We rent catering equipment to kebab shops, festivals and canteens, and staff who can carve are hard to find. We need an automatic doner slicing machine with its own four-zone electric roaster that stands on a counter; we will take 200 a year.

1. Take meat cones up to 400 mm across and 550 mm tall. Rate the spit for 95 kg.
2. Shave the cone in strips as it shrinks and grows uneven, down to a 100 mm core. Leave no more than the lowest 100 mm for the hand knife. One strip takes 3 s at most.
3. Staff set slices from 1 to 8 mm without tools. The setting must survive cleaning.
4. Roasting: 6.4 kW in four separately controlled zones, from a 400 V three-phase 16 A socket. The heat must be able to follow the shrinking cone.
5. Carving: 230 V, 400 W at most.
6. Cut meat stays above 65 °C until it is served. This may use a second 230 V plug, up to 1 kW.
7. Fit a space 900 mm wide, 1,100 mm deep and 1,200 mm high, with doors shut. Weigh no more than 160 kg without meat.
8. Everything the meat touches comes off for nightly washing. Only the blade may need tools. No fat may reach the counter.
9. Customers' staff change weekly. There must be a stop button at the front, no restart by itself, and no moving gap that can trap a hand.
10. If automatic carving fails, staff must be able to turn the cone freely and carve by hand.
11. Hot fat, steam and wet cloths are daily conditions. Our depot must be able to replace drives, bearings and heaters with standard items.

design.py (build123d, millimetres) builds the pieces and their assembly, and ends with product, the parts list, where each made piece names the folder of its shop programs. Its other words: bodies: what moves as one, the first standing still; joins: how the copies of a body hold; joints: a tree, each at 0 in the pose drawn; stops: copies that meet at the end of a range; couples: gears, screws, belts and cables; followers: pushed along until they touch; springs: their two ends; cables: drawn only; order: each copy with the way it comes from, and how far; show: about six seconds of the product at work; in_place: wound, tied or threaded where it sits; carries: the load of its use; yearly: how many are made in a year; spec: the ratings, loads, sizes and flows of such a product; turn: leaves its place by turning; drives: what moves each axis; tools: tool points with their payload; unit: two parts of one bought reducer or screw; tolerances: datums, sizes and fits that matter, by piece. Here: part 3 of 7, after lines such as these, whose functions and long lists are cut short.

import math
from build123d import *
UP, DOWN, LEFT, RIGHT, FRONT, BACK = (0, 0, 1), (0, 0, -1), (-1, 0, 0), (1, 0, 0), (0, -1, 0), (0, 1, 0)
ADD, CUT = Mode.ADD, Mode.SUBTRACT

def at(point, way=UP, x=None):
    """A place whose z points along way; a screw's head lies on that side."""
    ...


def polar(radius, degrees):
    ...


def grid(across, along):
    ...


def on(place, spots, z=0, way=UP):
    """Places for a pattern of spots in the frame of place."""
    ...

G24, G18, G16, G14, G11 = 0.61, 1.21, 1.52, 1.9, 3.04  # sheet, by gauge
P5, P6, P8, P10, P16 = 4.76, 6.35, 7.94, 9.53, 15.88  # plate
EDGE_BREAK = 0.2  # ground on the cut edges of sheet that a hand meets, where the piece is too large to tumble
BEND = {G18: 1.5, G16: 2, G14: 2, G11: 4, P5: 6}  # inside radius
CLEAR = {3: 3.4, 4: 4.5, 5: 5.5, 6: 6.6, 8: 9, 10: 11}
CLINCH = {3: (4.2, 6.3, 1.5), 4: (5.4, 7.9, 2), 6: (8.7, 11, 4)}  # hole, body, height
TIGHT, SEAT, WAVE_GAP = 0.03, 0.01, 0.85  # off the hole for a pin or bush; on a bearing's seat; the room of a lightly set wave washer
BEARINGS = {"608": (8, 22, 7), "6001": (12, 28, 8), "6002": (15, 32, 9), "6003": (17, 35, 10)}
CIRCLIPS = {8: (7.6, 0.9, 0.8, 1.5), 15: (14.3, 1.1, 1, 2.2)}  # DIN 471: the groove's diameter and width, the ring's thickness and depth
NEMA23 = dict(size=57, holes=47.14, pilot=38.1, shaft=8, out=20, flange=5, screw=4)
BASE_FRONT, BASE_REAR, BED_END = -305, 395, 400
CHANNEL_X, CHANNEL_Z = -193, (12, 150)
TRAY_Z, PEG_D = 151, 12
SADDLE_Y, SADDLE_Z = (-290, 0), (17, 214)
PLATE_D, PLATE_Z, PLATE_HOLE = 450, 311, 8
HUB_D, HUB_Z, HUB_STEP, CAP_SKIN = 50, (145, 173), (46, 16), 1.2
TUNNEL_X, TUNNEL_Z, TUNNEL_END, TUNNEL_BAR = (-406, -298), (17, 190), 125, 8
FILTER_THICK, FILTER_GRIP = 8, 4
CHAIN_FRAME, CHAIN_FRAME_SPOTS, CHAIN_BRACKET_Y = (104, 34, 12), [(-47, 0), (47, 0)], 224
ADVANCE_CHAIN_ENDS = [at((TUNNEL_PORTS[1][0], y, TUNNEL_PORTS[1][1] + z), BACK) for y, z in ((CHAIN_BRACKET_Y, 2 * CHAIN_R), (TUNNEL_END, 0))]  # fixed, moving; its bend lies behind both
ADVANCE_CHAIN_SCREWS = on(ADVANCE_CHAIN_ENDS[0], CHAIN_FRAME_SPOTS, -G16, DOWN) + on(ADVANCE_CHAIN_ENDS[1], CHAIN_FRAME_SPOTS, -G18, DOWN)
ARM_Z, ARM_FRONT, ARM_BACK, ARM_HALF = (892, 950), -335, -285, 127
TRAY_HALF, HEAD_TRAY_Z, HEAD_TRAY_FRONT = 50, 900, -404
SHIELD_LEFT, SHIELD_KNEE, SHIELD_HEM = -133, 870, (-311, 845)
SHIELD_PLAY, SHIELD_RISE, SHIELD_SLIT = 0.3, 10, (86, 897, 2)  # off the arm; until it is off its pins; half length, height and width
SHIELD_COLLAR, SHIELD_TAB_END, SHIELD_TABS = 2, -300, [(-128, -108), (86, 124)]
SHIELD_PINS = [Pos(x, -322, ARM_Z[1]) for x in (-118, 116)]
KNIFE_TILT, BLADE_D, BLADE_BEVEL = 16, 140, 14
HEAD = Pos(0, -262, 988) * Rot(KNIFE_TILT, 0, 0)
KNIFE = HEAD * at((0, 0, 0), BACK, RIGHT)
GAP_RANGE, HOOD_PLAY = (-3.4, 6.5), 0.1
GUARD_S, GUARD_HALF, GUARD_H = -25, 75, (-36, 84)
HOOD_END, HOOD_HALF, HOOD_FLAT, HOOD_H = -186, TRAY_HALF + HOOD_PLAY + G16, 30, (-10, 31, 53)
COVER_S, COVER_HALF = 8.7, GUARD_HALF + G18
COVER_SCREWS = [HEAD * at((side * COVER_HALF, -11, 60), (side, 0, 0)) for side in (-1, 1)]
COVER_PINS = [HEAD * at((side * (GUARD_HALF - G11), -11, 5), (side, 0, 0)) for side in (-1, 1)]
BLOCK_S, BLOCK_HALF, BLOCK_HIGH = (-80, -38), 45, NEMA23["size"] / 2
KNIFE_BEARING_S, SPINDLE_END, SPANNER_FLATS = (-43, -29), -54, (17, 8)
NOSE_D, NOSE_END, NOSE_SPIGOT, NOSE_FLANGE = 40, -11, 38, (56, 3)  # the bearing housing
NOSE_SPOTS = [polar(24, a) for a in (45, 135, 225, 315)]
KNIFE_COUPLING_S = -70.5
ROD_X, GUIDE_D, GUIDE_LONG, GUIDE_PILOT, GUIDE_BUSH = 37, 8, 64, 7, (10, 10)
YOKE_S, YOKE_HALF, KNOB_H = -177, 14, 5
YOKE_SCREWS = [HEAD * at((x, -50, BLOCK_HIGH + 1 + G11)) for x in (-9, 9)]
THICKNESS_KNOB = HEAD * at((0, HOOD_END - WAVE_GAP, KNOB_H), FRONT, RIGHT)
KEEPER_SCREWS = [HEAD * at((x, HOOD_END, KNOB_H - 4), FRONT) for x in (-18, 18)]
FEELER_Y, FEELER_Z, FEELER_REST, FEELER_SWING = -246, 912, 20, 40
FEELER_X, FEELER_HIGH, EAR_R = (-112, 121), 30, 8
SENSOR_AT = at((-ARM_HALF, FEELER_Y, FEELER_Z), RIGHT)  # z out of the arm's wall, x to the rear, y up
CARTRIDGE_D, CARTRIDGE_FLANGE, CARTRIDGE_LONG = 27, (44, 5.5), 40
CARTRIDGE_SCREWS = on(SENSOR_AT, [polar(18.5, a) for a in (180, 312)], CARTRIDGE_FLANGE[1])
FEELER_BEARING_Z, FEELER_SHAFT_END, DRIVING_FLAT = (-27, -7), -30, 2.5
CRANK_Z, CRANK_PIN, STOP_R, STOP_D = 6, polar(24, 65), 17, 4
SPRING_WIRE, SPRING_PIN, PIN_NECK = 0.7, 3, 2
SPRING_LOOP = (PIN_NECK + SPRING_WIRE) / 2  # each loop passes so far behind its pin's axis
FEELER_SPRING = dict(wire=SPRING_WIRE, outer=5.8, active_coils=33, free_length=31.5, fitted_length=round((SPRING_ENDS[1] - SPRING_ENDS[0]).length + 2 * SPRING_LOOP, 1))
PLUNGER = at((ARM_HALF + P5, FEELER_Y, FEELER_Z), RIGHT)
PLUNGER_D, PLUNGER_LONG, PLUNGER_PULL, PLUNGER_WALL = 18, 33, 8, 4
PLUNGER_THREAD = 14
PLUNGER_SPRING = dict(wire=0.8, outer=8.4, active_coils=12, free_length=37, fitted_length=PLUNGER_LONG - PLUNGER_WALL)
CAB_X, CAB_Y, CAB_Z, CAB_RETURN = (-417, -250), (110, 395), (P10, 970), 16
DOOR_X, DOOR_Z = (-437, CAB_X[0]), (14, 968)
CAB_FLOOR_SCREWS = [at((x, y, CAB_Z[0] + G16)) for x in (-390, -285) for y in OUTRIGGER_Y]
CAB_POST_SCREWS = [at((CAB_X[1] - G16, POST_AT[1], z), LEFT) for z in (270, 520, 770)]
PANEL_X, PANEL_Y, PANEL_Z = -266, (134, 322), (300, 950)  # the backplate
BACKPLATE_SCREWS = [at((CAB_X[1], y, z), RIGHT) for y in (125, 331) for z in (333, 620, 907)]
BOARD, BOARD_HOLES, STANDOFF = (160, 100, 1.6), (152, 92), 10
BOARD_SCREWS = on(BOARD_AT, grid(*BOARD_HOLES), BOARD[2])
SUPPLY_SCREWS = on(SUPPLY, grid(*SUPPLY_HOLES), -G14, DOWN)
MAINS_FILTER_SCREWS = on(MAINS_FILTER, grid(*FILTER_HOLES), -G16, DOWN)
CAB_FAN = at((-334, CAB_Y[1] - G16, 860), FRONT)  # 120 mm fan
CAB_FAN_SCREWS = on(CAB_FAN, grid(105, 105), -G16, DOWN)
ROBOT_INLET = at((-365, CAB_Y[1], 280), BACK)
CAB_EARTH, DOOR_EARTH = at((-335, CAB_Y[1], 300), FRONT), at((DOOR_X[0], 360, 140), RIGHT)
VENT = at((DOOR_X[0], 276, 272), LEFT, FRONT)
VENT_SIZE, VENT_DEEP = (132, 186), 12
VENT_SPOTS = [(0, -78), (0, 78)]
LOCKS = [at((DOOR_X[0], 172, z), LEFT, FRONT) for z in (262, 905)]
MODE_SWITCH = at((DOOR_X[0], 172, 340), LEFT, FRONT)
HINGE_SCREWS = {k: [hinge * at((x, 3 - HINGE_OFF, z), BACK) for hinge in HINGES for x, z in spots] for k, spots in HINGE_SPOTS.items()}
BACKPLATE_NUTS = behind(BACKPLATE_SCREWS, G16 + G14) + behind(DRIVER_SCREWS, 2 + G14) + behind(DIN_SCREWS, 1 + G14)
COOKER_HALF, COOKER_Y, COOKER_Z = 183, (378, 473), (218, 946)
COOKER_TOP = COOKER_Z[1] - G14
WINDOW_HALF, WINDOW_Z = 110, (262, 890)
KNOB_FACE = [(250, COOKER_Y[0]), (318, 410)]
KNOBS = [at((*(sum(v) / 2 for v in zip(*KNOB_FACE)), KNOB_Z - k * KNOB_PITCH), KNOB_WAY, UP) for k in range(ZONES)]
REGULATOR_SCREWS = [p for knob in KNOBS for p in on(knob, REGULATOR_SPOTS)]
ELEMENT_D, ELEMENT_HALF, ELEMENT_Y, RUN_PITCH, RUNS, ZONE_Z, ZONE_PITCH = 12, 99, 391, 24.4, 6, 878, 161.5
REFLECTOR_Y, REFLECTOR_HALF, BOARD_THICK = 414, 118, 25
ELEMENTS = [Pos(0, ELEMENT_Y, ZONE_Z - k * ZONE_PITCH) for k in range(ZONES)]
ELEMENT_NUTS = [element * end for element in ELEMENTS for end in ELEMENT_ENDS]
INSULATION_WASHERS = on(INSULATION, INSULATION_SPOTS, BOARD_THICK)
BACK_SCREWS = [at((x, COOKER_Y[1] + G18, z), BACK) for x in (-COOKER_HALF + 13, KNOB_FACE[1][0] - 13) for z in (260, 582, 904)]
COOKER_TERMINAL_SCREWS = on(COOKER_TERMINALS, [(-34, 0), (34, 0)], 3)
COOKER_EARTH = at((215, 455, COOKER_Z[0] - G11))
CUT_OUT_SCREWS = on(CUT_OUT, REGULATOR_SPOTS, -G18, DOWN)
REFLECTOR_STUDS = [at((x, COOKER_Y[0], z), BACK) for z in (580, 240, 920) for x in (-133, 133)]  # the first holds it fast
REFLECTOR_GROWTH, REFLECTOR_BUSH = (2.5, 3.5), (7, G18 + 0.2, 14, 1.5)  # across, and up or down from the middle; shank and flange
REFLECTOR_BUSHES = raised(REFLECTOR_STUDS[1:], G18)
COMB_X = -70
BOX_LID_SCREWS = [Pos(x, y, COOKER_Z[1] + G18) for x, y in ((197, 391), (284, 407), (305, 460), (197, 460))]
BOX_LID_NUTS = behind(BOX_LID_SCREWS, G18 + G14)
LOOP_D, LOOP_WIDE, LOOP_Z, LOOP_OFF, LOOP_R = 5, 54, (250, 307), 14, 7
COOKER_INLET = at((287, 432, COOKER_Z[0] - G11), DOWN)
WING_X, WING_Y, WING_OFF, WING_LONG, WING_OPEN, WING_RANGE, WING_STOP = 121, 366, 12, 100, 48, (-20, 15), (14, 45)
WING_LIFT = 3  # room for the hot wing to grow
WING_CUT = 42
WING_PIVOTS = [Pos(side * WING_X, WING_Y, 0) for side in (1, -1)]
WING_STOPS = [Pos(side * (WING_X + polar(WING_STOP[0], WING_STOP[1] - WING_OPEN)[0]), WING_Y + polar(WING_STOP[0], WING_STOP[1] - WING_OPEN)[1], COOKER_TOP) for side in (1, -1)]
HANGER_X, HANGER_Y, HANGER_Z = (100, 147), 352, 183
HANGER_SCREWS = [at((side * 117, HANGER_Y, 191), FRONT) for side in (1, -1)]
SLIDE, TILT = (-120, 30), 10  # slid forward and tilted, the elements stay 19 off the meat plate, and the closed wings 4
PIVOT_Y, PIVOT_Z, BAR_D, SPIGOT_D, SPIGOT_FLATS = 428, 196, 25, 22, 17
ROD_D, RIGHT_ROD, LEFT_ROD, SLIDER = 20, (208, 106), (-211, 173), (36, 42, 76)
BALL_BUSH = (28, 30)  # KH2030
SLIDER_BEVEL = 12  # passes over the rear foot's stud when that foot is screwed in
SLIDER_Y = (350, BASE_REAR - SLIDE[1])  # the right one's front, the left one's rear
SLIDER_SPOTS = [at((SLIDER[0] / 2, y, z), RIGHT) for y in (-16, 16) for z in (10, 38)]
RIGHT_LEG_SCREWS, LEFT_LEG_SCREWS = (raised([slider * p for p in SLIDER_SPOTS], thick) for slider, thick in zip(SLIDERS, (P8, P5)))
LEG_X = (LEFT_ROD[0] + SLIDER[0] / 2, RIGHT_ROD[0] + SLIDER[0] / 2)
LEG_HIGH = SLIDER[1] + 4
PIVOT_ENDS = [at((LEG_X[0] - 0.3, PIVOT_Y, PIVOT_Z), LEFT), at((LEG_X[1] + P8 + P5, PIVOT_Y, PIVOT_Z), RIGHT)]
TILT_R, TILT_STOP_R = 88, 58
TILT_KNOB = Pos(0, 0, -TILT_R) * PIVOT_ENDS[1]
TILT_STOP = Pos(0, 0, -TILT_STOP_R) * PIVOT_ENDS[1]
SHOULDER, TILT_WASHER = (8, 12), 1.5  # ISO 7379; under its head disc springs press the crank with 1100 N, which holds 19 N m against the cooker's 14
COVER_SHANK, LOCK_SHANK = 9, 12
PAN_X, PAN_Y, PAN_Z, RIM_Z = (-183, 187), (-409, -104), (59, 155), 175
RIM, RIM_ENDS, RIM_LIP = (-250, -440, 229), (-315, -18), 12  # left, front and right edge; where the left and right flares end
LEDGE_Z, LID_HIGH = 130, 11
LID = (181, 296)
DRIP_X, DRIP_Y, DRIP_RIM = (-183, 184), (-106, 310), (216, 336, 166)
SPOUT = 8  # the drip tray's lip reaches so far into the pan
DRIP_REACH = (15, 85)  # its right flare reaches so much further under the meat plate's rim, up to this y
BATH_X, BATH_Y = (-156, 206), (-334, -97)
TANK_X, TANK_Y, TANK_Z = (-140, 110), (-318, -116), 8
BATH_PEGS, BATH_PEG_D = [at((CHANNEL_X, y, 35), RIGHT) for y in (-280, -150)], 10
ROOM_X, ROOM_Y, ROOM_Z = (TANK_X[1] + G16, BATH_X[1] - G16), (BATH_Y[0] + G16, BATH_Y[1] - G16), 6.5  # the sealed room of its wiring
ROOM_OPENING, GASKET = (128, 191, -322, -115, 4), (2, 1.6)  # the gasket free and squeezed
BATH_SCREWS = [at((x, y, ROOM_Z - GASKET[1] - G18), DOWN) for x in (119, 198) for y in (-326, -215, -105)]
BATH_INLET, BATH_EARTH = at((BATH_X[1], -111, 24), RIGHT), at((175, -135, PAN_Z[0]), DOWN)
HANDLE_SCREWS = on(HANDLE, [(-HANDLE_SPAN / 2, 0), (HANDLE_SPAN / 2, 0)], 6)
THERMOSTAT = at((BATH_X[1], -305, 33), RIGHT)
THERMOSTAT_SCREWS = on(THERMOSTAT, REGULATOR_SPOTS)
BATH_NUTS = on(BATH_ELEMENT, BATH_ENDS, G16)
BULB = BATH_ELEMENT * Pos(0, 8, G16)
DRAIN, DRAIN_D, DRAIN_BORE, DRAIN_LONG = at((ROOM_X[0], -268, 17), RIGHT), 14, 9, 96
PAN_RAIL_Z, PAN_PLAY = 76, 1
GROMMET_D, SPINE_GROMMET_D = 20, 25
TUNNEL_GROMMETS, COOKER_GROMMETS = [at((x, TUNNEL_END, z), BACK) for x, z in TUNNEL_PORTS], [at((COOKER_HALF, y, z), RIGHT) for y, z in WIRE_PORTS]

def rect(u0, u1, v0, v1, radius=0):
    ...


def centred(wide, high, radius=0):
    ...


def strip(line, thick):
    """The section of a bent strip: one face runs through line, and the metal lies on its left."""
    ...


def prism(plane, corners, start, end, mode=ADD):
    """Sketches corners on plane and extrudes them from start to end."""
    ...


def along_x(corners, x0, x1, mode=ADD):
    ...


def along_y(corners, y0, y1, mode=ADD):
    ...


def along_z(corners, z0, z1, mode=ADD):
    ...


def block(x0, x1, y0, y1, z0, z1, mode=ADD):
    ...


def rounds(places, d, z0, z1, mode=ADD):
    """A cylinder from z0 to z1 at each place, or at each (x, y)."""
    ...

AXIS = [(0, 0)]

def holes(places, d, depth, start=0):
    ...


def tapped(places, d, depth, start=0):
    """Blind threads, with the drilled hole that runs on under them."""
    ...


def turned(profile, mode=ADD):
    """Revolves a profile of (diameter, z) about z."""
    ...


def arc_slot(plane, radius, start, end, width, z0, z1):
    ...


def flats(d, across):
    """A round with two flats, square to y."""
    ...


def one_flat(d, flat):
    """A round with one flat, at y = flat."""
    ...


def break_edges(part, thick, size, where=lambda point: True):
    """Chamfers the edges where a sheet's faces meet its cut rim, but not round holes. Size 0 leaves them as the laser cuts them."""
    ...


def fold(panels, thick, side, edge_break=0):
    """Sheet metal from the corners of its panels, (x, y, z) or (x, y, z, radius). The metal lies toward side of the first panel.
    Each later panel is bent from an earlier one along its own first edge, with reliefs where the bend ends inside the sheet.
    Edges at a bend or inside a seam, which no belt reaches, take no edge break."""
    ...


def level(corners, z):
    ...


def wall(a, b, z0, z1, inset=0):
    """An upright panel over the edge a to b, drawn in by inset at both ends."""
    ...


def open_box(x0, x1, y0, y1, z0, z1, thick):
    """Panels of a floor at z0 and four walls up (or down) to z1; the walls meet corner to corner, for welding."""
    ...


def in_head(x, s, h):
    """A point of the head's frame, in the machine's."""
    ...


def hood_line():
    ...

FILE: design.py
def make_hood_end():
    """Closes the hood and, stepped back, the front of the head tray."""
    face = [(*in_head(x, HOOD_END, h), (BEND[G16] + G16) * (h > HOOD_H[0])) for x, h in hood_line()]
    _, y, z = face[0][:3]
    step, x = HEAD_TRAY_FRONT - G16, TRAY_HALF
    with BuildPart() as end:
        fold([face, [(-x, y, z), (x, y, z), (x, step, z), (-x, step, z)], [(-x, step, z), (x, step, z), (x, step, HEAD_TRAY_Z), (-x, step, HEAD_TRAY_Z)]], G16, BACK)
        holes([THICKNESS_KNOB], 8.2, G16, WAVE_GAP)
        holes(KEEPER_SCREWS, CLEAR[3], G16)
    return end.part


def make_keeper():
    """A fork in the groove of the thickness knob."""
    with BuildPart() as keeper:
        along_z(rect(-24, 24, -9, 9, 2), -G14, 0)
        along_z(rect(-2.6, 2.6, -12, 2.6, 2.6), -G14, 0, CUT)
        holes([(-18, -4), (18, -4)], CLINCH[3][0], G14)
    return keeper.part


def make_thickness_knob():
    """One turn moves the blade 1 mm; its collar is the stop for the thinnest slice."""
    groove, collar = -WAVE_GAP - G16 - G14, HOOD_END - WAVE_GAP - (YOKE_S + G11 - 0.9 + GAP_RANGE[0])
    with BuildPart() as knob:
        turned([(0, 13), (15, 13), (17, 12), (17, 0.5), (16, 0), (8, 0), (8, groove + 2.15), (5, groove + 2.15), (5, groove), (8, groove), (8, collar),
                (4.4, collar), (4.4, collar - 2), (6, collar - 2), (6, -25.2), (4.4, -26), (0, -26)])
    return knob.part


def make_yoke():
    """Reaches over the motor to the thickness screw."""
    top = BLOCK_HIGH + 1 + G11
    with BuildPart() as yoke:
        along_x(strip([(-42, top), (YOKE_S, top), (YOKE_S, KNOB_H - 11)], G11), -YOKE_HALF - 1, YOKE_HALF + 1)
        holes([HEAD.inverse() * p for p in YOKE_SCREWS], CLEAR[4], G11)
        holes([at((0, YOKE_S, KNOB_H), FRONT)], CLINCH[6][0], G11)
    return yoke.part


def make_spindle_block():
    """Takes the bearing housing's spigot and a NEMA 23 motor, and slides on the guide rods in three bushes; a key reaches the coupling through its top."""
    (z0, z1), floor = BLOCK_S, KNIFE_BEARING_S[0]
    with BuildPart() as housing:
        along_z(rect(-BLOCK_HALF, BLOCK_HALF, -BLOCK_HIGH - 1, BLOCK_HIGH), z0, z1)
        turned([(0, z0), (38.2, z0), (38.2, z0 + 2), (27, z0 + 2), (27, floor), (NOSE_SPIGOT, floor), (NOSE_SPIGOT, z1 - 0.4), (NOSE_SPIGOT + 0.8, z1), (0, z1)], CUT)
        rounds([(-ROD_X, 0), (ROD_X, 0)], GUIDE_BUSH[0] - TIGHT, z0, z1, CUT)
        tapped(on(Pos(), NOSE_SPOTS, z1), 3, 7)
        tapped(on(Pos(), grid(NEMA23["holes"], NEMA23["holes"]), z0, DOWN), 4, 9)
        tapped([KNIFE.inverse() * p for p in YOKE_SCREWS], 4, 9, G11)
        holes([at((6.5, -BLOCK_HIGH - 1, KNIFE_COUPLING_S + 4), FRONT)], 5, BLOCK_HIGH - 6)
    return housing.part


def make_knife_housing():
    """Its two 6002 bearings have C3 clearance, which outlasts the fits of both rings. They are shut in between its shoulder and the block; a 20 x 32 x 7 seal lies in its nose."""
    (d, thick), face, seat = NOSE_FLANGE, BLOCK_S[1], 32 - SEAT
    end, shoulder, spigot = KNIFE_BEARING_S[0] + 0.2, KNIFE_BEARING_S[1] + 9, NOSE_SPIGOT - 0.04
    with BuildPart() as housing:
        turned([(32.6, end), (spigot - 1, end), (spigot, end + 0.5), (spigot, face), (d, face), (d, face + thick), (NOSE_D, face + thick), (NOSE_D, NOSE_END - 1), (NOSE_D - 2, NOSE_END),
                (32.6, NOSE_END), (32, NOSE_END - 0.3), (32, NOSE_END - 7), (27, NOSE_END - 7), (27, shoulder), (seat, shoulder), (seat, end + 0.3)])
        rounds(NOSE_SPOTS, CLEAR[3], face, face + thick, CUT)
    return housing.part


def make_knife_spindle():
    """Its shoulder and a circlip hold it in the bearings, and its stub takes the coupling. Two flats drive the blade;
    behind them two more take a 17 spanner, which holds it while the blade screw is turned."""
    shoulder, clip, d, (across, long) = KNIFE_BEARING_S[1] + 9, KNIFE_BEARING_S[0], 15 + SEAT, SPANNER_FLATS
    groove, wide = CIRCLIPS[15][:2]
    with BuildPart() as spindle:
        turned([(0, SPINDLE_END), (7, SPINDLE_END), (8, SPINDLE_END + 0.5), (8, clip - 2.5), (14.4, clip - 2.5), (d, clip - 2.2), (d, clip - wide), (groove, clip - wide), (groove, clip), (d, clip),
                (d, shoulder), (19, shoulder), (20, shoulder + 1), (20, -G14), (15, -G14), (15, -0.2), (0, -0.2)])
        for side in (-1, 1):
            block(-10, 10, side * 6, side * 10, -G14, 0, CUT)
            block(-10, 10, side * across / 2, side * 11, -G14 - long, 0, CUT)
        tapped([Pos(0, 0, -0.2)], 8, 11)
    return spindle.part


def make_bearing_spacer():
    """Between the outer rings of the knife bearings."""
    with BuildPart() as spacer:
        turned(rect(27, 31.8, 0, KNIFE_BEARING_S[1] - KNIFE_BEARING_S[0] - 9))
    return spacer.part


def make_blade():
    """Flat toward the meat, bevelled behind; hardened, then ground."""
    run = G14 / math.tan(math.radians(BLADE_BEVEL))
    with BuildPart() as blade:
        turned([(0, 0), (BLADE_D, 0), (BLADE_D - 2 * run, -G14), (0, -G14)])
        extrude(flats(15.2, 12.2), amount=-G14, mode=CUT)
    return blade.part


def make_blade_screw():
    """20 x 11.7, with flats for the blade key."""
    with BuildPart() as screw:
        turned([(0, 3.7), (18.4, 3.7), (20, 2.9), (20, 0), (6.2, 0), (6.2, -2), (8, -2), (8, -7.1), (6.2, -8), (0, -8)])
        for side in (-1, 1):
            block(-10, 10, side * 7, side * 11, 1.2, 3.7, CUT)
    return screw.part


def make_guide_rod():
    """Its pilot sits in a reamed hole of the guard; its collar is the stop for the thickest slice."""
    collar, d, pilot, end = GUARD_S - BLOCK_S[1] - GAP_RANGE[1], GUIDE_D - 0.03, GUIDE_PILOT - 0.02, 0.3 - G11
    with BuildPart() as rod:
        turned([(0, end), (pilot - 0.6, end), (pilot, end + 0.3), (pilot, 0), (13, 0), (13, collar), (d, collar), (d, GUIDE_LONG - 0.8), (d - 1.6, GUIDE_LONG), (0, GUIDE_LONG)])
        tapped([at((0, 0, end), DOWN)], 4, 8)
    return rod.part


def make_blade_cover():
    x, s, top, low = COVER_HALF, COVER_S, GUARD_H[1] + 2, -10
    with BuildPart() as cover:
        fold([[(-x, s, low), (x, s, low), (x, s, top), (-x, s, top)],
              [(-x + 1.5, s, top), (x - 1.5, s, top), (x - 1.5, GUARD_S - 5, top), (-x + 1.5, GUARD_S - 5, top)],
              *([(k * x, s, low), (k * x, s, top - 1), (k * x, GUARD_S - 5, top - 1, 6), (k * x, GUARD_S + 2, -34, 4), (k * x, -3, -34, 6)] for k in (-1, 1))], G18, FRONT)
        along_y(rect(-12, 12, -30, 12, 12), s - G18, s, CUT)
        holes([HEAD.inverse() * p for p in COVER_SCREWS], CLEAR[5], G18)
        pin = (HEAD.inverse() * COVER_PINS[0]).position
        along_x(rect(GUARD_S - 12, pin.Y + 2.2, pin.Z - 2.2, pin.Z + 2.2, 2.2), -x, x, CUT)
    return cover.part


def knurled_screw(shank):
    with BuildPart() as screw:
        turned([(0, 9), (19, 9), (20, 8.5), (20, 4.5), (19, 4), (10, 4), (10, 0), (3.8, 0), (3.8, -1.5), (5, -1.5), (5, 0.6 - shank), (3.8, -shank), (0, -shank)])
    return screw.part


def make_cover_screw():
    """20 x 18."""
    return knurled_screw(COVER_SHANK)


def make_slide_lock():
    return knurled_screw(LOCK_SHANK)


def make_splash_shield(edge_break=EDGE_BREAK):
    """Hangs on two pins by its own weight, and comes off without a tool. A sensor under its right tab tells the controller that it is on,
    and stops the lift as soon as the meat plate, or anything else, pushes it up."""
    x0, x1, y, notch = SHIELD_LEFT, PLUNGER.position.X + SHIELD_PLAY + G18, ARM_FRONT - SHIELD_PLAY - G18, HOOD_HALF + 2
    top, low, r = ARM_Z[1] + SHIELD_COLLAR + G18, HEAD_TRAY_Z - FILTER_THICK - SHIELD_RISE - 2, PLUNGER_D / 2 + SHIELD_PLAY
    (half, slit_z, slit), rim = SHIELD_SLIT, ARM_Z[1] - 1
    left, right = ([(b, y, rim), (b, y, top), (a, y, top), (a, y, rim)] for a, b in SHIELD_TABS)
    side = [(y, SHIELD_KNEE + 2), (y, rim), (-330, 956), (-270, 1030, 3), (-291, 1036, 1), (-291, 1042, 1), (-250, 1042, 20), (-219, 1028, 8), (-212, 947, 40), (-219, 867, 15), (-262, 843, 15), (SHIELD_HEM[0], SHIELD_HEM[1], 2)]
    with BuildPart() as shield:
        fold([[(x0, y, SHIELD_KNEE), (x1, y, SHIELD_KNEE), (x1, y, rim), *right, (notch, y, rim), (notch, y, low, 2), (-notch, y, low, 2), (-notch, y, rim), *left, (x0, y, rim, 3)],
              [(x0, y, SHIELD_KNEE), (x1 - 2, y, SHIELD_KNEE), (x1 - 2, *SHIELD_HEM), (x0, *SHIELD_HEM, 3)],
              [(x1, *c) for c in side],
              *([(a, y, top), (b, y, top), (b, SHIELD_TAB_END, top, 4), (a, SHIELD_TAB_END, top, 4)] for a, b in SHIELD_TABS)], G18, BACK, edge_break)
        along_y(rect(-half, half, slit_z - slit / 2, slit_z + slit / 2, slit / 2), y, y + G18, CUT)
        break_edges(shield.part, G18, edge_break, lambda point: abs(point.X) < half + 1 and abs(point.Z - slit_z) < slit)
        along_x(rect(FEELER_Y - r, FEELER_Y + 50, FEELER_Z - r - SHIELD_RISE, FEELER_Z + r, r), x1 - G18, x1, CUT)
        rounds(SHIELD_PINS, 5 + 2 * SHIELD_PLAY, SHIELD_COLLAR, SHIELD_COLLAR + G18, CUT)
    return shield.part


def make_shield_pin():
    top = SHIELD_COLLAR + SHIELD_RISE - 1
    with BuildPart() as pin:
        turned([(0, 0), (10, 0), (10, SHIELD_COLLAR), (5, SHIELD_COLLAR), (5, top - 1), (3, top), (0, top)])
    return pin.part


# ================================================================ feeler
def make_feeler_bar():
    """Its upper edge lies on the pivot."""
    with BuildPart() as bar:
        block(FEELER_X[0] + P5, FEELER_X[1] - P5, -P5, 0, -FEELER_HIGH, 0)
    return bar.part


def make_feeler_ear(driving):
    with BuildPart() as ear:
        along_z([(-EAR_R, EAR_R, EAR_R), (EAR_R, EAR_R, EAR_R), (EAR_R, -EAR_R, 6), (1, -FEELER_HIGH, 1), (-EAR_R, -FEELER_HIGH, 2)], 0, P5)
        if driving:
            extrude(one_flat(8.2, DRIVING_FLAT + 0.1), amount=P5, mode=CUT)
        else:
            rounds(AXIS, 6.2, 0, P5, CUT)
    return ear.part


def make_driving_ear():
    return make_feeler_ear(True)


def make_plunger_ear():
    return make_feeler_ear(False)


def make_sensor_cartridge():
    """Takes two 608 bearings 20 apart, one each side of its shoulder, a 12 x 22 x 5 seal and the angle sensor."""
    (d, thick), seat, end = CARTRIDGE_FLANGE, 22 - SEAT, -CARTRIDGE_LONG
    inner, outer = FEELER_BEARING_Z[0] + BEARINGS["608"][2], FEELER_BEARING_Z[1]
    with BuildPart() as cartridge:
        turned([(22.6, end), (CARTRIDGE_D - 1, end), (CARTRIDGE_D, end + 0.5), (CARTRIDGE_D, 0), (d, 0), (d, thick - 0.4), (d - 0.8, thick),
                (22.6, thick), (seat, thick - 0.3), (seat, outer), (19, outer), (19, inner), (seat, inner), (seat, end + 0.3)])
        holes([SENSOR_AT.inverse() * p for p in CARTRIDGE_SCREWS], CLEAR[3], thick)
        rounds([(0, STOP_R)], STOP_D - TIGHT, 0, thick, CUT)
    return cartridge.part


def make_feeler_shaft():
    """One flat takes the feeler's ear, so that the feeler goes in one way only; a circlip holds it in its bearings, and the magnet sits on its inner end."""
    ear, d, end, clip = FEELER_X[0] + ARM_HALF, 8 + SEAT / 2, FEELER_SHAFT_END, FEELER_BEARING_Z[0]
    groove, wide = CIRCLIPS[8][:2]
    with BuildPart() as shaft:
        turned([(0, end), (7.4, end), (d, end + 0.3), (d, clip - wide), (groove, clip - wide), (groove, clip), (d, clip), (d, 0), (11.4, 0), (12, 0.5), (12, CRANK_Z + G11),
                (15, CRANK_Z + G11), (15, ear), (8, ear), (8, ear + 4), (7, ear + 4.5), (0, ear + 4.5)])
        block(-5, 5, DRIVING_FLAT, 5, ear, ear + 5, CUT)
    return shaft.part


def make_feeler_crank():
    """Carries the spring; its slot ends the feeler's swing."""
    with BuildPart() as crank:
        along_z([(-10, -10, 9), (10, -10, 9), (17, 28, 5), (-13, 23, 5)], 0, G11)
        rounds(AXIS, 12.1, 0, G11, CUT)
        rounds([CRANK_PIN], 3 - TIGHT, 0, G11, CUT)
        arc_slot(Plane.XY, STOP_R, 90 - FEELER_REST + 0.4, 90 - FEELER_REST + FEELER_SWING - 0.4, STOP_D + 0.2, 0, G11)
    return crank.part


def make_coil(spring):
    with BuildPart() as coil:
        turned(rect(spring["outer"] - 2 * spring["wire"], spring["outer"], 0, spring["fitted_length"]))
    return coil.part


def make_feeler_spring():
    """Its loops go round the necks of the anchor pin and the crank pin."""
    outer, long = FEELER_SPRING["outer"], FEELER_SPRING["fitted_length"]
    with BuildPart() as spring:
        add(make_coil(FEELER_SPRING))
        for z in (SPRING_LOOP, long - SPRING_LOOP):
            holes([at((0, outer / 2, z), BACK)], SPRING_PIN, outer)
    return spring.part


def make_plunger_spring():
    return make_coil(PLUNGER_SPRING)


def make_plunger_body():
    """M14 x 1 into the cheek, on which its shoulder seats; two flats take a 16 spanner."""
    d, floor = PLUNGER_THREAD, PLUNGER_LONG - PLUNGER_WALL
    with BuildPart() as body:
        turned([(9, -P5), (d - 1.2, -P5), (d, 0.6 - P5), (d, -1.6), (d - 1.4, -1.6), (d - 1.4, 0), (PLUNGER_D, 0), (PLUNGER_D, PLUNGER_LONG - 1), (PLUNGER_D - 2, PLUNGER_LONG),
                (5.1, PLUNGER_LONG), (5.1, floor), (9, floor)])
        for side in (-1, 1):
            block(-10, 10, side * 8, side * 10, PLUNGER_LONG - 6, PLUNGER_LONG, CUT)
    return body.part


def make_plunger_pin():
    """Its nose is the feeler's right pivot; a shoulder ends the pull."""
    ear, stop = FEELER_X[1] - PLUNGER.position.X, PLUNGER_LONG - PLUNGER_WALL - PLUNGER_PULL
    with BuildPart() as pin:
        turned([(0, ear - P5), (4.6, ear - P5), (6, ear - P5 + 0.7), (6, ear + 0.2), (8.9, ear + 0.2), (8.9, 0), (6.4, 0), (6.4, stop), (5, stop),
                (5, PLUNGER_LONG + 7.4), (3.8, PLUNGER_LONG + 8), (0, PLUNGER_LONG + 8)])
    return pin.part

# ================================================================ cabinet
def make_cabinet_shell(edge_break=EDGE_BREAK):
    """Open below toward the advance axis; the tunnel slides in through its front."""
    (x0, x1), (y0, y1) = CAB_X, CAB_Y
    with BuildPart() as shell:
        along_z(strip([(x0, y0 + CAB_RETURN), (x0, y0), (x1, y0), (x1, y1), (x0, y1), (x0, y1 - CAB_RETURN)], G16), CAB_Z[0] + G16, CAB_Z[1] - G16)
        block(TUNNEL_X[0] - 4, x1, y0, y0 + 5, 0, TUNNEL_Z[1] + 3, CUT)
        block(-304, x1, y0, y0 + 5, 0, SADDLE_Z[1] + 2, CUT)
        block(x1 - 5, x1, y0, y1, 0, SADDLE_Z[1] + 2, CUT)
        holes(CAB_POST_SCREWS + BACKPLATE_SCREWS + MAINS_FILTER_SCREWS + CAB_FAN_SCREWS, CLEAR[4], G16)
        holes([ROBOT_INLET], 25.3, G16)
        rounds([CAB_EARTH], 5, 0, G16, CUT)
        holes(HINGE_SCREWS["frame"], CLINCH[4][0], G16, 3)
        for y in range(-45, 46, 10):
            half = math.sqrt(55 ** 2 - y * y)
            prism(CAB_FAN, rect(-half, half, y - 3, y + 3, 3), -G16, 0, CUT)
        break_edges(shell.part, G16, edge_break)
    return shell.part


def make_chain_bracket():
    """Carries the fixed end of the advance's energy chain."""
    end, x = ADVANCE_CHAIN_ENDS[0], CAB_X[1] - G16
    with BuildPart() as bracket:
        along_z(strip([(x, CHAIN_BRACKET_Y - 25), (x, CHAIN_BRACKET_Y), (end.position.X - CHAIN_FRAME[0] / 2 - 2, CHAIN_BRACKET_Y)], G16), end.position.Z - 22, end.position.Z + 22)
        prism(end, centred(CHAIN_FRAME[0] - 18, CHAIN_FRAME[1] - 6, 3), -G16, 0, CUT)
        holes(ADVANCE_CHAIN_SCREWS[:2], CLEAR[3], G16)
    return bracket.part


def make_cabinet_top(edge_break=EDGE_BREAK):
    with BuildPart() as top:
        along_z(rect(*CAB_X, *CAB_Y, BEND[G16] + G16), CAB_Z[1] - G16, CAB_Z[1])
        break_edges(top.part, G16, edge_break)
    return top.part


def make_cabinet_floor():
    with BuildPart() as floor:
        along_z(rect(CAB_X[0], CAB_X[1] - 5, *CAB_Y, BEND[G16] + G16), CAB_Z[0], CAB_Z[0] + G16)
        holes(CAB_FLOOR_SCREWS, CLEAR[5], G16)
    return floor.part


def vent_slots(z0, z1):
    for x in (-36, -12, 12, 36):
        for y in range(-49, 50, 14):
            along_z(rect(x - 8, x + 8, y - 2.5, y + 2.5, 2.5), z0, z1, CUT)


def make_door(edge_break=EDGE_BREAK):
    (x0, x1), (y0, y1), (z0, z1), gap = DOOR_X, CAB_Y, DOOR_Z, G16 + 0.1
    with BuildPart() as door:
        fold([[(x0, y0, z0), (x0, y1, z0), (x0, y1, z1), (x0, y0, z1)],
              *([(x0, y, z0 + gap), (x0, y, z1 - gap), (x1, y, z1 - gap), (x1, y, z0 + gap)] for y in CAB_Y),
              *([(x0, y0 + gap, z), (x0, y1 - gap, z), (x1, y1 - gap, z), (x1, y0 + gap, z)] for z in DOOR_Z)], G16, RIGHT, edge_break)
        for x in (-26, 26):
            prism(VENT, rect(x - 23, x + 23, -50, 50, 5), -G16, 0, CUT)
        holes(on(VENT, VENT_SPOTS), CLINCH[4][0], G16)
        holes(HINGE_SCREWS["door"], CLINCH[4][0], G16, 3)
        holes(LOCKS, 20.3, G16)
        holes([MODE_SWITCH], 16.3, G16)
        rounds([DOOR_EARTH], 5, 0, G16, CUT)
    return door.part


def make_vent_hood(edge_break=EDGE_BREAK):
    """Holds the 120 x 115 filter on the door."""
    wide, high = VENT_SIZE
    with BuildPart() as hood:
        fold(open_box(-wide / 2, wide / 2, -high / 2, high / 2, VENT_DEEP, 0, G18), G18, DOWN, edge_break)
        vent_slots(VENT_DEEP - G18, VENT_DEEP)
        break_edges(hood.part, G18, edge_break, lambda point: abs(point.X) < wide / 2 - 5 and abs(point.Y) < high / 2 - 5)
        rounds(VENT_SPOTS, CLEAR[4], VENT_DEEP - G18, VENT_DEEP, CUT)
    return hood.part


def make_backplate():
    """Carries supplies, drivers and the main board."""
    foot, (y0, y1) = CAB_X[1] - G16 - G14, PANEL_Y
    with BuildPart() as plate:
        along_z(strip([(foot, y1 + 17), (foot, y1), (PANEL_X, y1), (PANEL_X, y0), (foot, y0), (foot, y0 - 17)], G14), *PANEL_Z)
        holes(BACKPLATE_NUTS, CLINCH[4][0], G14)
        holes(SUPPLY_SCREWS, CLEAR[4], G14)
        holes(BOARD_SCREWS, 4.2, 15)
    return plate.part


def make_main_board():
    with BuildPart() as board:
        along_z(centred(*BOARD[:2]), 0, BOARD[2])
        rounds(grid(*BOARD_HOLES), 3.2, 0, BOARD[2], CUT)
    return board.part


# ================================================================ cooker
def cooker_outline(ears):
    (y0, y1), right = COOKER_Y, KNOB_FACE[1][0]
    return [(-COOKER_HALF, y1, 2), (-COOKER_HALF, y0, 2), *[(-c[0], *c[1:]) for c in ears[::-1]], *ears, (*KNOB_FACE[0], 2), (*KNOB_FACE[1], 2), (right, y1, 2)]


def make_cooker_front(edge_break=EDGE_BREAK):
    (y0, y1), x = COOKER_Y, COOKER_HALF
    with BuildPart() as front:
        along_z(strip([(-x + 22, y1), (-x, y1), (-x, y0), (x, y0), (x, y1)], G18), COOKER_Z[0], COOKER_TOP)
        along_y(rect(-WINDOW_HALF, WINDOW_HALF, *WINDOW_Z, 10), y0, y0 + G18, CUT)
        rounds(REFLECTOR_STUDS, 4, 0, G18, CUT)
        holes(BACK_SCREWS, CLINCH[4][0], G18, G18)
        holes(COOKER_GROMMETS, GROMMET_D, G18)
        holes(CUT_OUT_SCREWS, CLEAR[3], G18)
        break_edges(front.part, G18, edge_break)
    return front.part


def make_knob_box():
    right, y1 = KNOB_FACE[1][0], COOKER_Y[1]
    with BuildPart() as box:
        along_z(strip([(COOKER_HALF - 0.4, COOKER_Y[0]), *KNOB_FACE, (right, y1), (right - 22, y1)], G18), COOKER_Z[0], COOKER_TOP)
        holes(KNOBS, 9, G18)
        holes(REGULATOR_SCREWS, CLEAR[4], G18)
        holes(BACK_SCREWS, CLINCH[4][0], G18, G18)
    return box.part


def make_cooker_top(edge_break=EDGE_BREAK):
    """Its two ears carry the wings' upper pivots."""
    x, y = WING_X, WING_Y
    with BuildPart() as top:
        along_z(cooker_outline([(x - 8, COOKER_Y[0]), (x - 8, y - 8, 8), (x + 20, y - 8, 6), (x + 20, COOKER_Y[0])]), COOKER_TOP, COOKER_Z[1])
        rounds(WING_PIVOTS, 5, COOKER_TOP, COOKER_Z[1], CUT)
        rounds(WING_STOPS, STOP_D - TIGHT, 0, G14, CUT)
        along_z([(205, 400, 5), (250, 400, 5), (296, 422, 5), (296, 451, 5), (205, 451, 5)], COOKER_TOP, COOKER_Z[1], CUT)
        holes(BOX_LID_NUTS, CLINCH[4][0], G14)
        break_edges(top.part, G14, edge_break)
    return top.part


def make_knob_box_lid():
    (y0, y1), (x0, x1), knee = COOKER_Y, (COOKER_HALF + 3, KNOB_FACE[1][0] - 2), KNOB_FACE[1][1] + 1
    with BuildPart() as lid:
        along_z([(x0, y0 + 2, 2), (KNOB_FACE[0][0], y0 + 2, 2), (x1, knee, 2), (x1, y1 - 2, 2), (x0, y1 - 2, 2)], COOKER_Z[1], COOKER_Z[1] + G18)
        holes(BOX_LID_SCREWS, CLEAR[4], G18)
    return lid.part


def make_cover_loop():
    """Stands under the window, and holds the loose sheet that covers the elements for cleaning."""
    (low, top), x, y = LOOP_Z, LOOP_WIDE / 2, COOKER_Y[0]
    half = [(x, y, low), (x, y - LOOP_OFF, low), (x, y - LOOP_OFF, top)]
    with BuildPart() as loop:
        tube(half + [(-c[0], *c[1:]) for c in half[::-1]], LOOP_D, LOOP_R)
    return loop.part


def make_cooker_floor(edge_break=EDGE_BREAK):
    """Its two ears carry the wings' lower pins, and turn down as hangers for a loose fat tray. That tray is left off"""
    x0, x1 = HANGER_X
    with BuildPart() as floor:
        fold([level(cooker_outline([(x0, COOKER_Y[0]), (x0, HANGER_Y), (x1, HANGER_Y), (x1, COOKER_Y[0])]), COOKER_Z[0]),
              *([(k * x0, HANGER_Y, COOKER_Z[0]), (k * x1, HANGER_Y, COOKER_Z[0]), (k * x1, HANGER_Y, HANGER_Z, 4), (k * x0, HANGER_Y, HANGER_Z, 4)] for k in (-1, 1))], G11, DOWN, edge_break)
        rounds(WING_PIVOTS, 5 - TIGHT, COOKER_Z[0] - G11, COOKER_Z[0], CUT)
        holes(HANGER_SCREWS, 6, G11)
        holes([COOKER_INLET], 25.3, G11)
        holes(COOKER_TERMINAL_SCREWS, 4, 8)
        rounds([COOKER_EARTH], 5, 0, G11, CUT)
    return floor.part


def make_cooker_back(edge_break=EDGE_BREAK):
    y = COOKER_Y[1]
    with BuildPart() as back:
        along_y(rect(-COOKER_HALF, KNOB_FACE[1][0], COOKER_Z[0] - G11, COOKER_Z[1], 3), y, y + G18)
        holes(BACK_SCREWS, CLEAR[4], G18)
        for x in (-110, 0, 110, 245):
            for z in (245, 257, 905, 917):
                along_y(rect(x - 40, x + 40, z - 2.5, z + 2.5, 2.5), y, y + G18, CUT)
        break_edges(back.part, G18, edge_break)
    return back.part


def make_reflector():
    """Fast on one stud; on the other five it slides under bushes as it grows with the heat."""
    foot, x, r, fast = COOKER_Y[0] + 2 * G18, REFLECTOR_HALF, REFLECTOR_BUSH[0] / 2 + 0.15, REFLECTOR_STUDS[0].position
    with BuildPart() as reflector:
        along_z(strip([(x + 26, foot), (x, foot), (x, REFLECTOR_Y), (-x, REFLECTOR_Y), (-x, foot), (-x - 26, foot)], G18), COOKER_Z[0] + 5, COOKER_TOP - 5)
        rounds(REFLECTOR_STUDS[:1], CLEAR[4], 0, 3, CUT)
        for stud in (bush.position for bush in REFLECTOR_BUSHES):
            left, down, up = REFLECTOR_GROWTH[0] * (stud.X > fast.X + 1), REFLECTOR_GROWTH[1] * (stud.Z > fast.Z + 1), REFLECTOR_GROWTH[1] * (stud.Z < fast.Z - 1)
            along_y(rect(stud.X - r - left, stud.X + r, stud.Z - r - down, stud.Z + r + up, r), COOKER_Y[0], foot, CUT)
        holes(ELEMENT_NUTS, ELEMENT_D + 0.5, G18)
        holes(INSULATION_WASHERS, CLINCH[4][0], G18, BOARD_THICK)
    return reflector.part


def make_reflector_bush():
    """Takes the nut's load, and leaves the reflector 0.2 to slide in."""
    d, long, flange, thick = REFLECTOR_BUSH
    with BuildPart() as bush:
        turned([(4.3, 0), (d, 0), (d, long), (flange, long), (flange, long + thick), (4.3, long + thick)])
    return bush.part


def make_element_comb():
    """Carries the free ends of the elements."""
    with BuildPart() as comb:
        along_x(rect(ELEMENT_Y - 2, REFLECTOR_Y - G18, WINDOW_Z[0] - 6, WINDOW_Z[1] + 4), COMB_X, COMB_X + G14)
        for z in (e.position.Z - k * RUN_PITCH for e in ELEMENTS for k in range(RUNS)):
            half = ELEMENT_D / 2 + 0.3
            along_x(rect(ELEMENT_Y - 15, ELEMENT_Y + half, z - half, z + half, half), COMB_X, COMB_X + G14, CUT)
    return comb.part


def make_wing(hand, edge_break):
    """Hangs from its upper tab and turns on two upright pins; cut away below to pass over the meat plate."""
    z0, z1, low, y = COOKER_Z[0] + WING_LIFT, COOKER_Z[1] + G18, PLATE_Z + WING_CUT, -WING_OFF
    first = (WING_LONG + polar(14, 35)[0], y + polar(14, 35)[1])
    second = (first[0] + polar(13, 75)[0], first[1] + polar(13, 75)[1])
    panels = [[(-8, y, z0), (22, y, z0), (26, y, low, 6), (WING_LONG, y, low), (WING_LONG, y, z1), (-8, y, z1)],
              [(WING_LONG, y, low), (WING_LONG, y, z1), (*first, z1), (*first, low)],
              [(*first, low), (*first, z1), (*second, z1), (*second, low)],
              [(-8, y, z0), (21, y, z0), (21, 0, z0, 4), (6, 8, z0, 4), (-8, 8, z0, 8)],
              [(-8, y, z1), (22, y, z1), (22, 12, z1, 6), (8, 22, z1, 8), (-8, 14, z1, 8)]]
    with BuildPart() as wing:
        fold([[(c[0], hand * c[1], *c[2:]) for c in panel] for panel in panels], G18, (0, hand, 0), edge_break)
        rounds(AXIS, 5.2, z0, z1, CUT)
        radius, angle = WING_STOP
        arc_slot(Plane.XY, radius, hand * (angle - WING_RANGE[1] + 0.4), hand * (angle - WING_RANGE[0] - 0.4), STOP_D + 0.2, z1 - G18, z1)
    return wing.part


def make_right_wing(edge_break=EDGE_BREAK):
    return make_wing(1, edge_break)


def make_left_wing(edge_break=EDGE_BREAK):
    return make_wing(-1, edge_break)


def make_cooker_lug():
    top = COOKER_Z[0] - G11 - PIVOT_Z
    with BuildPart() as lug:
        along_z([(-28, top), (-19, -19, 15), (19, -19, 15), (28, top)], -P5 / 2, P5 / 2)
        rounds(AXIS, BAR_D + 0.3, -P5 / 2, P5 / 2, CUT)
    return lug.part


def make_cross_bar():
    """The cooker tilts on its spigots; a square drives the tilt crank."""
    left, right = (p.position.X for p in PIVOT_ENDS)
    d, a, b = SPIGOT_D - 0.1, LEG_X[0] + P5 + 0.2, LEG_X[1] - 0.2
    with BuildPart() as bar:
        turned([(0, left), (d - 1, left), (d, left + 0.5), (d, a), (BAR_D, a), (BAR_D, b), (d, b), (d, right - 0.7), (d - 1, right - 0.2), (0, right - 0.2)])
        for side in (-1, 1):
            block(-BAR_D, BAR_D, side * SPIGOT_FLATS / 2, side * BAR_D, right - P5, right, CUT)
            block(side * SPIGOT_FLATS / 2, side * BAR_D, -BAR_D, BAR_D, right - P5, right, CUT)
        tapped([at((0, 0, left), DOWN), at((0, 0, right - 0.2))], 8, 13)
    return bar.part


def make_right_leg():
    y, z, low, front = PIVOT_Y, PIVOT_Z, RIGHT_ROD[1] - LEG_HIGH / 2, SLIDER_Y[0]
    with BuildPart() as leg:
        along_x([(front, low, 3), (y + 16, low, 8), (y + 22, 150, 20), (y + 17, z + 17, 15), (y - 17, z + 17, 15), (y - 17, z - 12, 15), (y - 8, 155, 20),
                 (BASE_REAR, low + LEG_HIGH, 10), (front, low + LEG_HIGH, 3)], LEG_X[1], LEG_X[1] + P8)
        holes(PIVOT_ENDS[1:], SPIGOT_D, P8, P5)
        holes([TILT_KNOB], 8, P8, P5)
        holes([TILT_STOP], 6, P8, P5)
        holes(RIGHT_LEG_SCREWS, CLEAR[5], P8)
    return leg.part


def make_left_leg():
    y, z, low, front = PIVOT_Y, PIVOT_Z, LEFT_ROD[1] - LEG_HIGH / 2, SLIDER_Y[1] - 48
    with BuildPart() as leg:
        along_x([(front, low, 3), (BASE_REAR + 5, low, 10), (y + 17, z - 12, 10), (y + 17, z + 17, 15), (y - 14, z + 17, 12), (BASE_REAR, low + LEG_HIGH, 10), (front, low + LEG_HIGH, 3)], LEG_X[0], LEG_X[0] + P5)
        holes(PIVOT_ENDS[:1], SPIGOT_D, 8)
        holes(LEFT_LEG_SCREWS, CLEAR[5], P5)
    return leg.part


def make_tilt_crank():
    """Turns with the cooker. A shoulder screw in its upper slot ends the tilt and brakes it, so that the cooker stays put when the knob in the lower slot is slackened."""
    wide = SHOULDER[0] + 0.4
    with BuildPart() as crank:
        along_z([(-17, 17, 12), (17, 17, 12), (13, -TILT_R - 12, 10), (-28, -TILT_R - 10, 10), (-26, -TILT_R + 14, 10), (-22, 10 - TILT_STOP_R, 20)], 0, P5)
        along_z(centred(SPIGOT_FLATS + 0.2, SPIGOT_FLATS + 0.2, 1.5), 0, P5, CUT)
        arc_slot(Plane.XY, TILT_R, -90 - TILT - 0.3, -90 + 0.3, wide, 0, P5)
        arc_slot(Plane.XY, TILT_STOP_R, -90 - TILT + 0.15, -90 - 0.15, wide, 0, P5)
    return crank.part


def make_tilt_knob():
    with BuildPart() as knob:
        turned([(0, 26), (30, 26), (32, 25), (32, 13), (30, 12), (18, 12), (18, 0), (6.2, 0), (6.2, -2), (8, -2), (8, -11.1), (6.2, -12), (0, -12)])
    return knob.part


def make_slider():
    """Takes two KH2030 ball bushings, which run wherever the cooker is pushed, and the slide lock."""
    (wide, high, long), bore = SLIDER, BALL_BUSH[0] - 2 * SEAT
    with BuildPart() as slider:
        along_z(centred(wide, high), 0, long)
        chamfer(slider.edges().filter_by(Axis.Z).group_by(Axis.X)[0].sort_by(Axis.Y)[-1], SLIDER_BEVEL)
        turned([(0, 0), (BALL_BUSH[0] + 0.8, 0), (bore, 0.4), (bore, long - 0.4), (BALL_BUSH[0] + 0.8, long), (0, long)], CUT)
        tapped(SLIDER_SPOTS, 5, 10)
        holes([at((0, -high / 2, long / 2), FRONT)], 5, high / 2)
    return slider.part


# ================================================================ pan, trays and water bath
def rim_lip(root, edge):
    """A lip that turns up from the end of a flare, between its root and its edge."""
    root, edge = Vector(root), Vector(edge)
    way = (edge - root).normalized()
    up = way.cross(Vector(BACK))
    up *= RIM_LIP * math.copysign(1, up.Z)
    return [tuple(root + way * 5), tuple(edge), (*(edge + up), 3), (*(root + way * 5 + up), 3)]


def make_pan(edge_break=EDGE_BREAK):
    """The deep tray that takes the slices; its corners are welded."""
    (x0, x1), (y0, y1), (z0, z1), (left, front, right), gap = PAN_X, PAN_Y, PAN_Z, RIM, G18 + 0.1
    floor, front_wall, right_wall, _, left_wall = open_box(x0, x1, y0, y1, z0, z1, G18)
    with BuildPart() as pan:
        fold([floor, front_wall, right_wall, left_wall, wall((x1, y1), (x0, y1), z0, LEDGE_Z + 9, gap),
              [(x0 + gap, y0, z1), (x1 - gap, y0, z1), (right - 2.5, front, RIM_Z), (left + 3.5, front, RIM_Z)],
              [(x1, y0 + gap, z1), (x1, RIM_ENDS[1], z1), (right, RIM_ENDS[1], RIM_Z), (right, front + 1.5, RIM_Z)],
              [(x0, y0 + gap, z1), (x0, RIM_ENDS[0], z1), (left, RIM_ENDS[0], RIM_Z), (left, front + 1.5, RIM_Z)],
              rim_lip((x1, RIM_ENDS[1], z1), (right, RIM_ENDS[1], RIM_Z)), rim_lip((x0, RIM_ENDS[0], z1), (left, RIM_ENDS[0], RIM_Z))], G18, UP, edge_break)
    return pan.part


def make_pan_knob():
    with BuildPart() as knob:
        turned([(0, 0), (12, 0), (12, 5), (22, 14), (22, 17), (19, 19), (0, 19)])
    return knob.part


def make_ledge():
    """Carries the lids."""
    with BuildPart() as ledge:
        along_x(strip([(0, -14), (0, 0), (-14, 0)], G18), -170, 170)
    return ledge.part


def make_lid(slot):
    with BuildPart() as lid:
        fold(open_box(-LID[0] / 2, LID[0] / 2, -LID[1] / 2, LID[1] / 2, LID_HIGH, 0, G18), G18, DOWN)
        if slot:
            along_z(rect(-80, -40, -128, -114, 7), LID_HIGH - G18, LID_HIGH, CUT)
    return lid.part


def make_left_lid():
    return make_lid(False)


def make_right_lid():
    return make_lid(True)


def make_sieve():
    """Keeps the slices out of their fat."""
    with BuildPart() as sieve:
        fold(open_box(-178, 178, -134, 134, 15, 0, G18), G18, DOWN)
        with GridLocations(30, 30, 11, 8):
            Cylinder(4, 40, mode=CUT)
    return sieve.part


def make_drip_tray(edge_break=EDGE_BREAK):
    """Lies round the hub, and drains over its spout into the pan; it is tilted off the hub and drawn out to the front."""
    (x0, x1), (y0, y1), (right, rear, top), z = DRIP_X, DRIP_Y, DRIP_RIM, TRAY_Z
    a, b = (x0 + 9, y0 - SPOUT), (x1 - 6, y0 - SPOUT)
    reach, end = DRIP_REACH
    far, high = right + reach, top + reach * (top - z) / (right - x1)
    with BuildPart() as tray:
        fold([level([(x0, y0), (a[0], y0), a, b, (b[0], y0), (x1, y0), (x1, y1), (x0, y1)], z),
              [(x1, y0 + 4, z), (x1, y1 - 1, z), (right, rear - 1.5, top), (right, end + 15, top, 5), (far, end, high, 5), (far, y0 + 4, high, 3)],
              [(x0 + 1.5, y1, z), (x1 - 1, y1, z), (right - 1.5, rear, top), (x0 + 1.5, rear, top)],
              [(x0, y0 + 4, z), (x0, y1 - 1, z), (x0, rear - 1, top), (x0, y0 + 4, top, 3)],
              wall(a, b, z, z - 8)], G18, UP, edge_break)
        rounds(AXIS, HUB_D + 3, z, z + G18, CUT)
    return tray.part


def make_tray_collar():
    """Keeps fat from the hub's gap."""
    with BuildPart() as collar:
        turned([(HUB_D + 3, 0), (HUB_D + 9, 0), (HUB_D + 9, 2), (HUB_D + 6, 4), (HUB_D + 3, 4)])
    return collar.part


def make_bath_case(edge_break=EDGE_BREAK):
    """Stands on its two flanges, and is drawn out by its handle once it is drained; the pan sits on it, over the hot water."""
    (x0, x1), (y0, y1), top, gap = BATH_X, BATH_Y, PAN_Z[0], G16 + 0.1
    with BuildPart() as case:
        fold([level(rect(x0, x1, y0, y1), top), *(wall((x0, y), (x1, y), top, TANK_Z, gap) for y in BATH_Y),
              *(wall((x, y0), (x, y1), top, G16, gap) for x in BATH_X),
              *([(x, y0 + gap, G16), (x, y1 - gap, G16), (x + out, y1 - gap, G16, 3), (x + out, y0 + gap, G16, 3)] for x, out in zip(BATH_X, (-13, 13)))], G16, DOWN, edge_break)
        along_z(rect(TANK_X[0] + 6, TANK_X[1] - 6, TANK_Y[0] + 6, TANK_Y[1] - 6, 8), top - G16, top, CUT)
        for peg in BATH_PEGS:
            prism(peg, centred(BATH_PEG_D + 0.6, BATH_PEG_D + 3, BATH_PEG_D / 2 + 0.3), x0 - CHANNEL_X, x0 - CHANNEL_X + G16, CUT)
        holes([BATH_INLET], 16.3, G16)
        rounds([BATH_EARTH], 5, 0, G16, CUT)
        holes(HANDLE_SCREWS, CLINCH[6][0], G16, 6)
        holes([THERMOSTAT], 9, G16)
        holes(THERMOSTAT_SCREWS, CLEAR[4], G16)
        rounds([DRAIN], DRAIN_D + 0.3, DRAIN_LONG - 5, DRAIN_LONG, CUT)
    return case.part


def make_bath_bulkhead():
    """The tank's end wall. It is welded all round to the case, so that no water reaches the wiring."""
    top, r = PAN_Z[0] - G16, BEND[G16]
    with BuildPart() as bulkhead:
        along_x([(ROOM_Y[0], ROOM_Z), (ROOM_Y[1], ROOM_Z), (ROOM_Y[1], top, r), (ROOM_Y[0], top, r)], TANK_X[1], ROOM_X[0])
        holes([*BATH_NUTS, BULB], 10.3, G16)
        holes([DRAIN], DRAIN_BORE, G16)
    return bulkhead.part


def make_bath_frame():
    """The floor of the wiring's room, welded in all round."""
    with BuildPart() as frame:
        along_z(rect(*ROOM_X, *ROOM_Y), ROOM_Z, ROOM_Z + G11)
        along_z(rect(*ROOM_OPENING), ROOM_Z, ROOM_Z + G11, CUT)
        holes(BATH_SCREWS, 4, 10)
    return frame.part


def make_bath_gasket():
    with BuildPart() as gasket:
        along_z(rect(ROOM_X[0], ROOM_X[1] - 0.5, *ROOM_Y, 3), ROOM_Z - GASKET[0], ROOM_Z)
        along_z(rect(*ROOM_OPENING), ROOM_Z - GASKET[0], ROOM_Z, CUT)
        holes(BATH_SCREWS, 4, 10)
    return gasket.part


def make_bath_cover():
    """Closes the room of the bath's wiring from below."""
    top = ROOM_Z - GASKET[1]
    with BuildPart() as cover:
        along_z(rect(ROOM_X[0], ROOM_X[1] - 0.5, *ROOM_Y, 3), top - G18, top)
        holes(BATH_SCREWS, CLEAR[4], G18)
    return cover.part


def make_drain_pipe():
    """Welded to the bulkhead and the case; its end takes the tap's M10 x 1."""
    with BuildPart() as pipe:
        turned([(DRAIN_BORE, 0), (DRAIN_D, 0), (DRAIN_D, DRAIN_LONG), (10, DRAIN_LONG), (10, DRAIN_LONG - 9), (DRAIN_BORE, DRAIN_LONG - 9)])
    return pipe.part


def make_bath_tank():
    """A trough between its end and the bulkhead, welded to both."""
    (y0, y1), top = TANK_Y, PAN_Z[0] - G16
    with BuildPart() as tank:
        along_x(strip([(y0, top), (y0, TANK_Z), (y1, TANK_Z), (y1, top)], G18), *TANK_X)
    return tank.part


def make_bath_tank_end():
    (y0, y1), top, r = TANK_Y, PAN_Z[0] - G16, BEND[G18] + G18
    with BuildPart() as end:
        along_x([(y0, top), (y0, TANK_Z, r), (y1, TANK_Z, r), (y1, top)], TANK_X[0] - G18, TANK_X[0])
    return end.part


def make_pan_rail():
    """Guides the pan on the left, and holds its lug down until it is 200 out."""
    with BuildPart() as rail:
        along_z([(CHANNEL_X, BASE_FRONT), (PAN_X[0] - PAN_PLAY - 4, BASE_FRONT), (PAN_X[0] - PAN_PLAY, BASE_FRONT + 12), (PAN_X[0] - PAN_PLAY, PAN_Y[1], 2), (CHANNEL_X, PAN_Y[1])], PAN_RAIL_Z, PAN_RAIL_Z + P5)
    return rail.part


def make_pan_lug():
    x, rear, top = CHANNEL_X + PAN_PLAY + 0.5, PAN_Y[1] - 4, PAN_RAIL_Z - PAN_PLAY
    with BuildPart() as lug:
        along_z([(PAN_X[0], rear), (x, rear - 6, 2), (x, rear - 26, 2), (PAN_X[0], rear - 26)], top - P5, top)
    return lug.part


def make_pan_guide():
    """Lies on the bath; it guides the pan on the right and stops it under the drip tray's spout."""
    x, front, rear = PAN_X[1] + PAN_PLAY, BATH_Y[0] + 4, PAN_Y[1]
    with BuildPart() as guide:
        along_z([(x + 4, front), (x + 8, front, 2), (x + 8, rear + 5, 2), (x - 38, rear + 5, 2), (x - 38, rear), (x, rear), (x, front + 12)], PAN_Z[0], PAN_Z[0] + P5)
    return guide.part


# ================================================================ bought: fasteners and bearings
def hexagon(across, z0, z1, mode=ADD):
    along_z([polar(across / math.sqrt(3), 60 * k) for k in range(6)], z0, z1, mode)


def make_cap_screw(d, length):
    """ISO 4762."""
    head, key = {3: (5.5, 2.5), 4: (7, 3), 5: (8.5, 4), 6: (10, 5), 8: (13, 6)}[d]
    with BuildPart() as screw:
        turned([(0, -length), (d - 1, -length), (d, 0.5 - length), (d, 0), (head, 0), (head, 0.9 * d), (head - 0.2 * d, d), (0, d)])
        hexagon(key, 0.45 * d, d, CUT)
    return screw.part


def make_button_screw(d, length):
    """ISO 7380."""
    head, key = {3: (5.7, 2), 4: (7.6, 2.5), 5: (9.5, 3), 6: (10.5, 4)}[d]
    with BuildPart() as screw:
        turned([(0, -length), (d - 1, -length), (d, 0.5 - length), (d, 0), (head, 0), (head, 0.08 * d), (0.9 * head, 0.22 * d), (0.5 * head, 0.55 * d), (0, 0.55 * d)])
        hexagon(key, 0.2 * d, 0.55 * d, CUT)
    return screw.part


def make_set_screw(d, length):
    """ISO 4026."""
    with BuildPart() as screw:
        turned([(0, -length), (d - 1, -length), (d, 0.5 - length), (d, 0), (0, 0)])
        hexagon(d / 2, -0.4 * length, 0, CUT)
    return screw.part
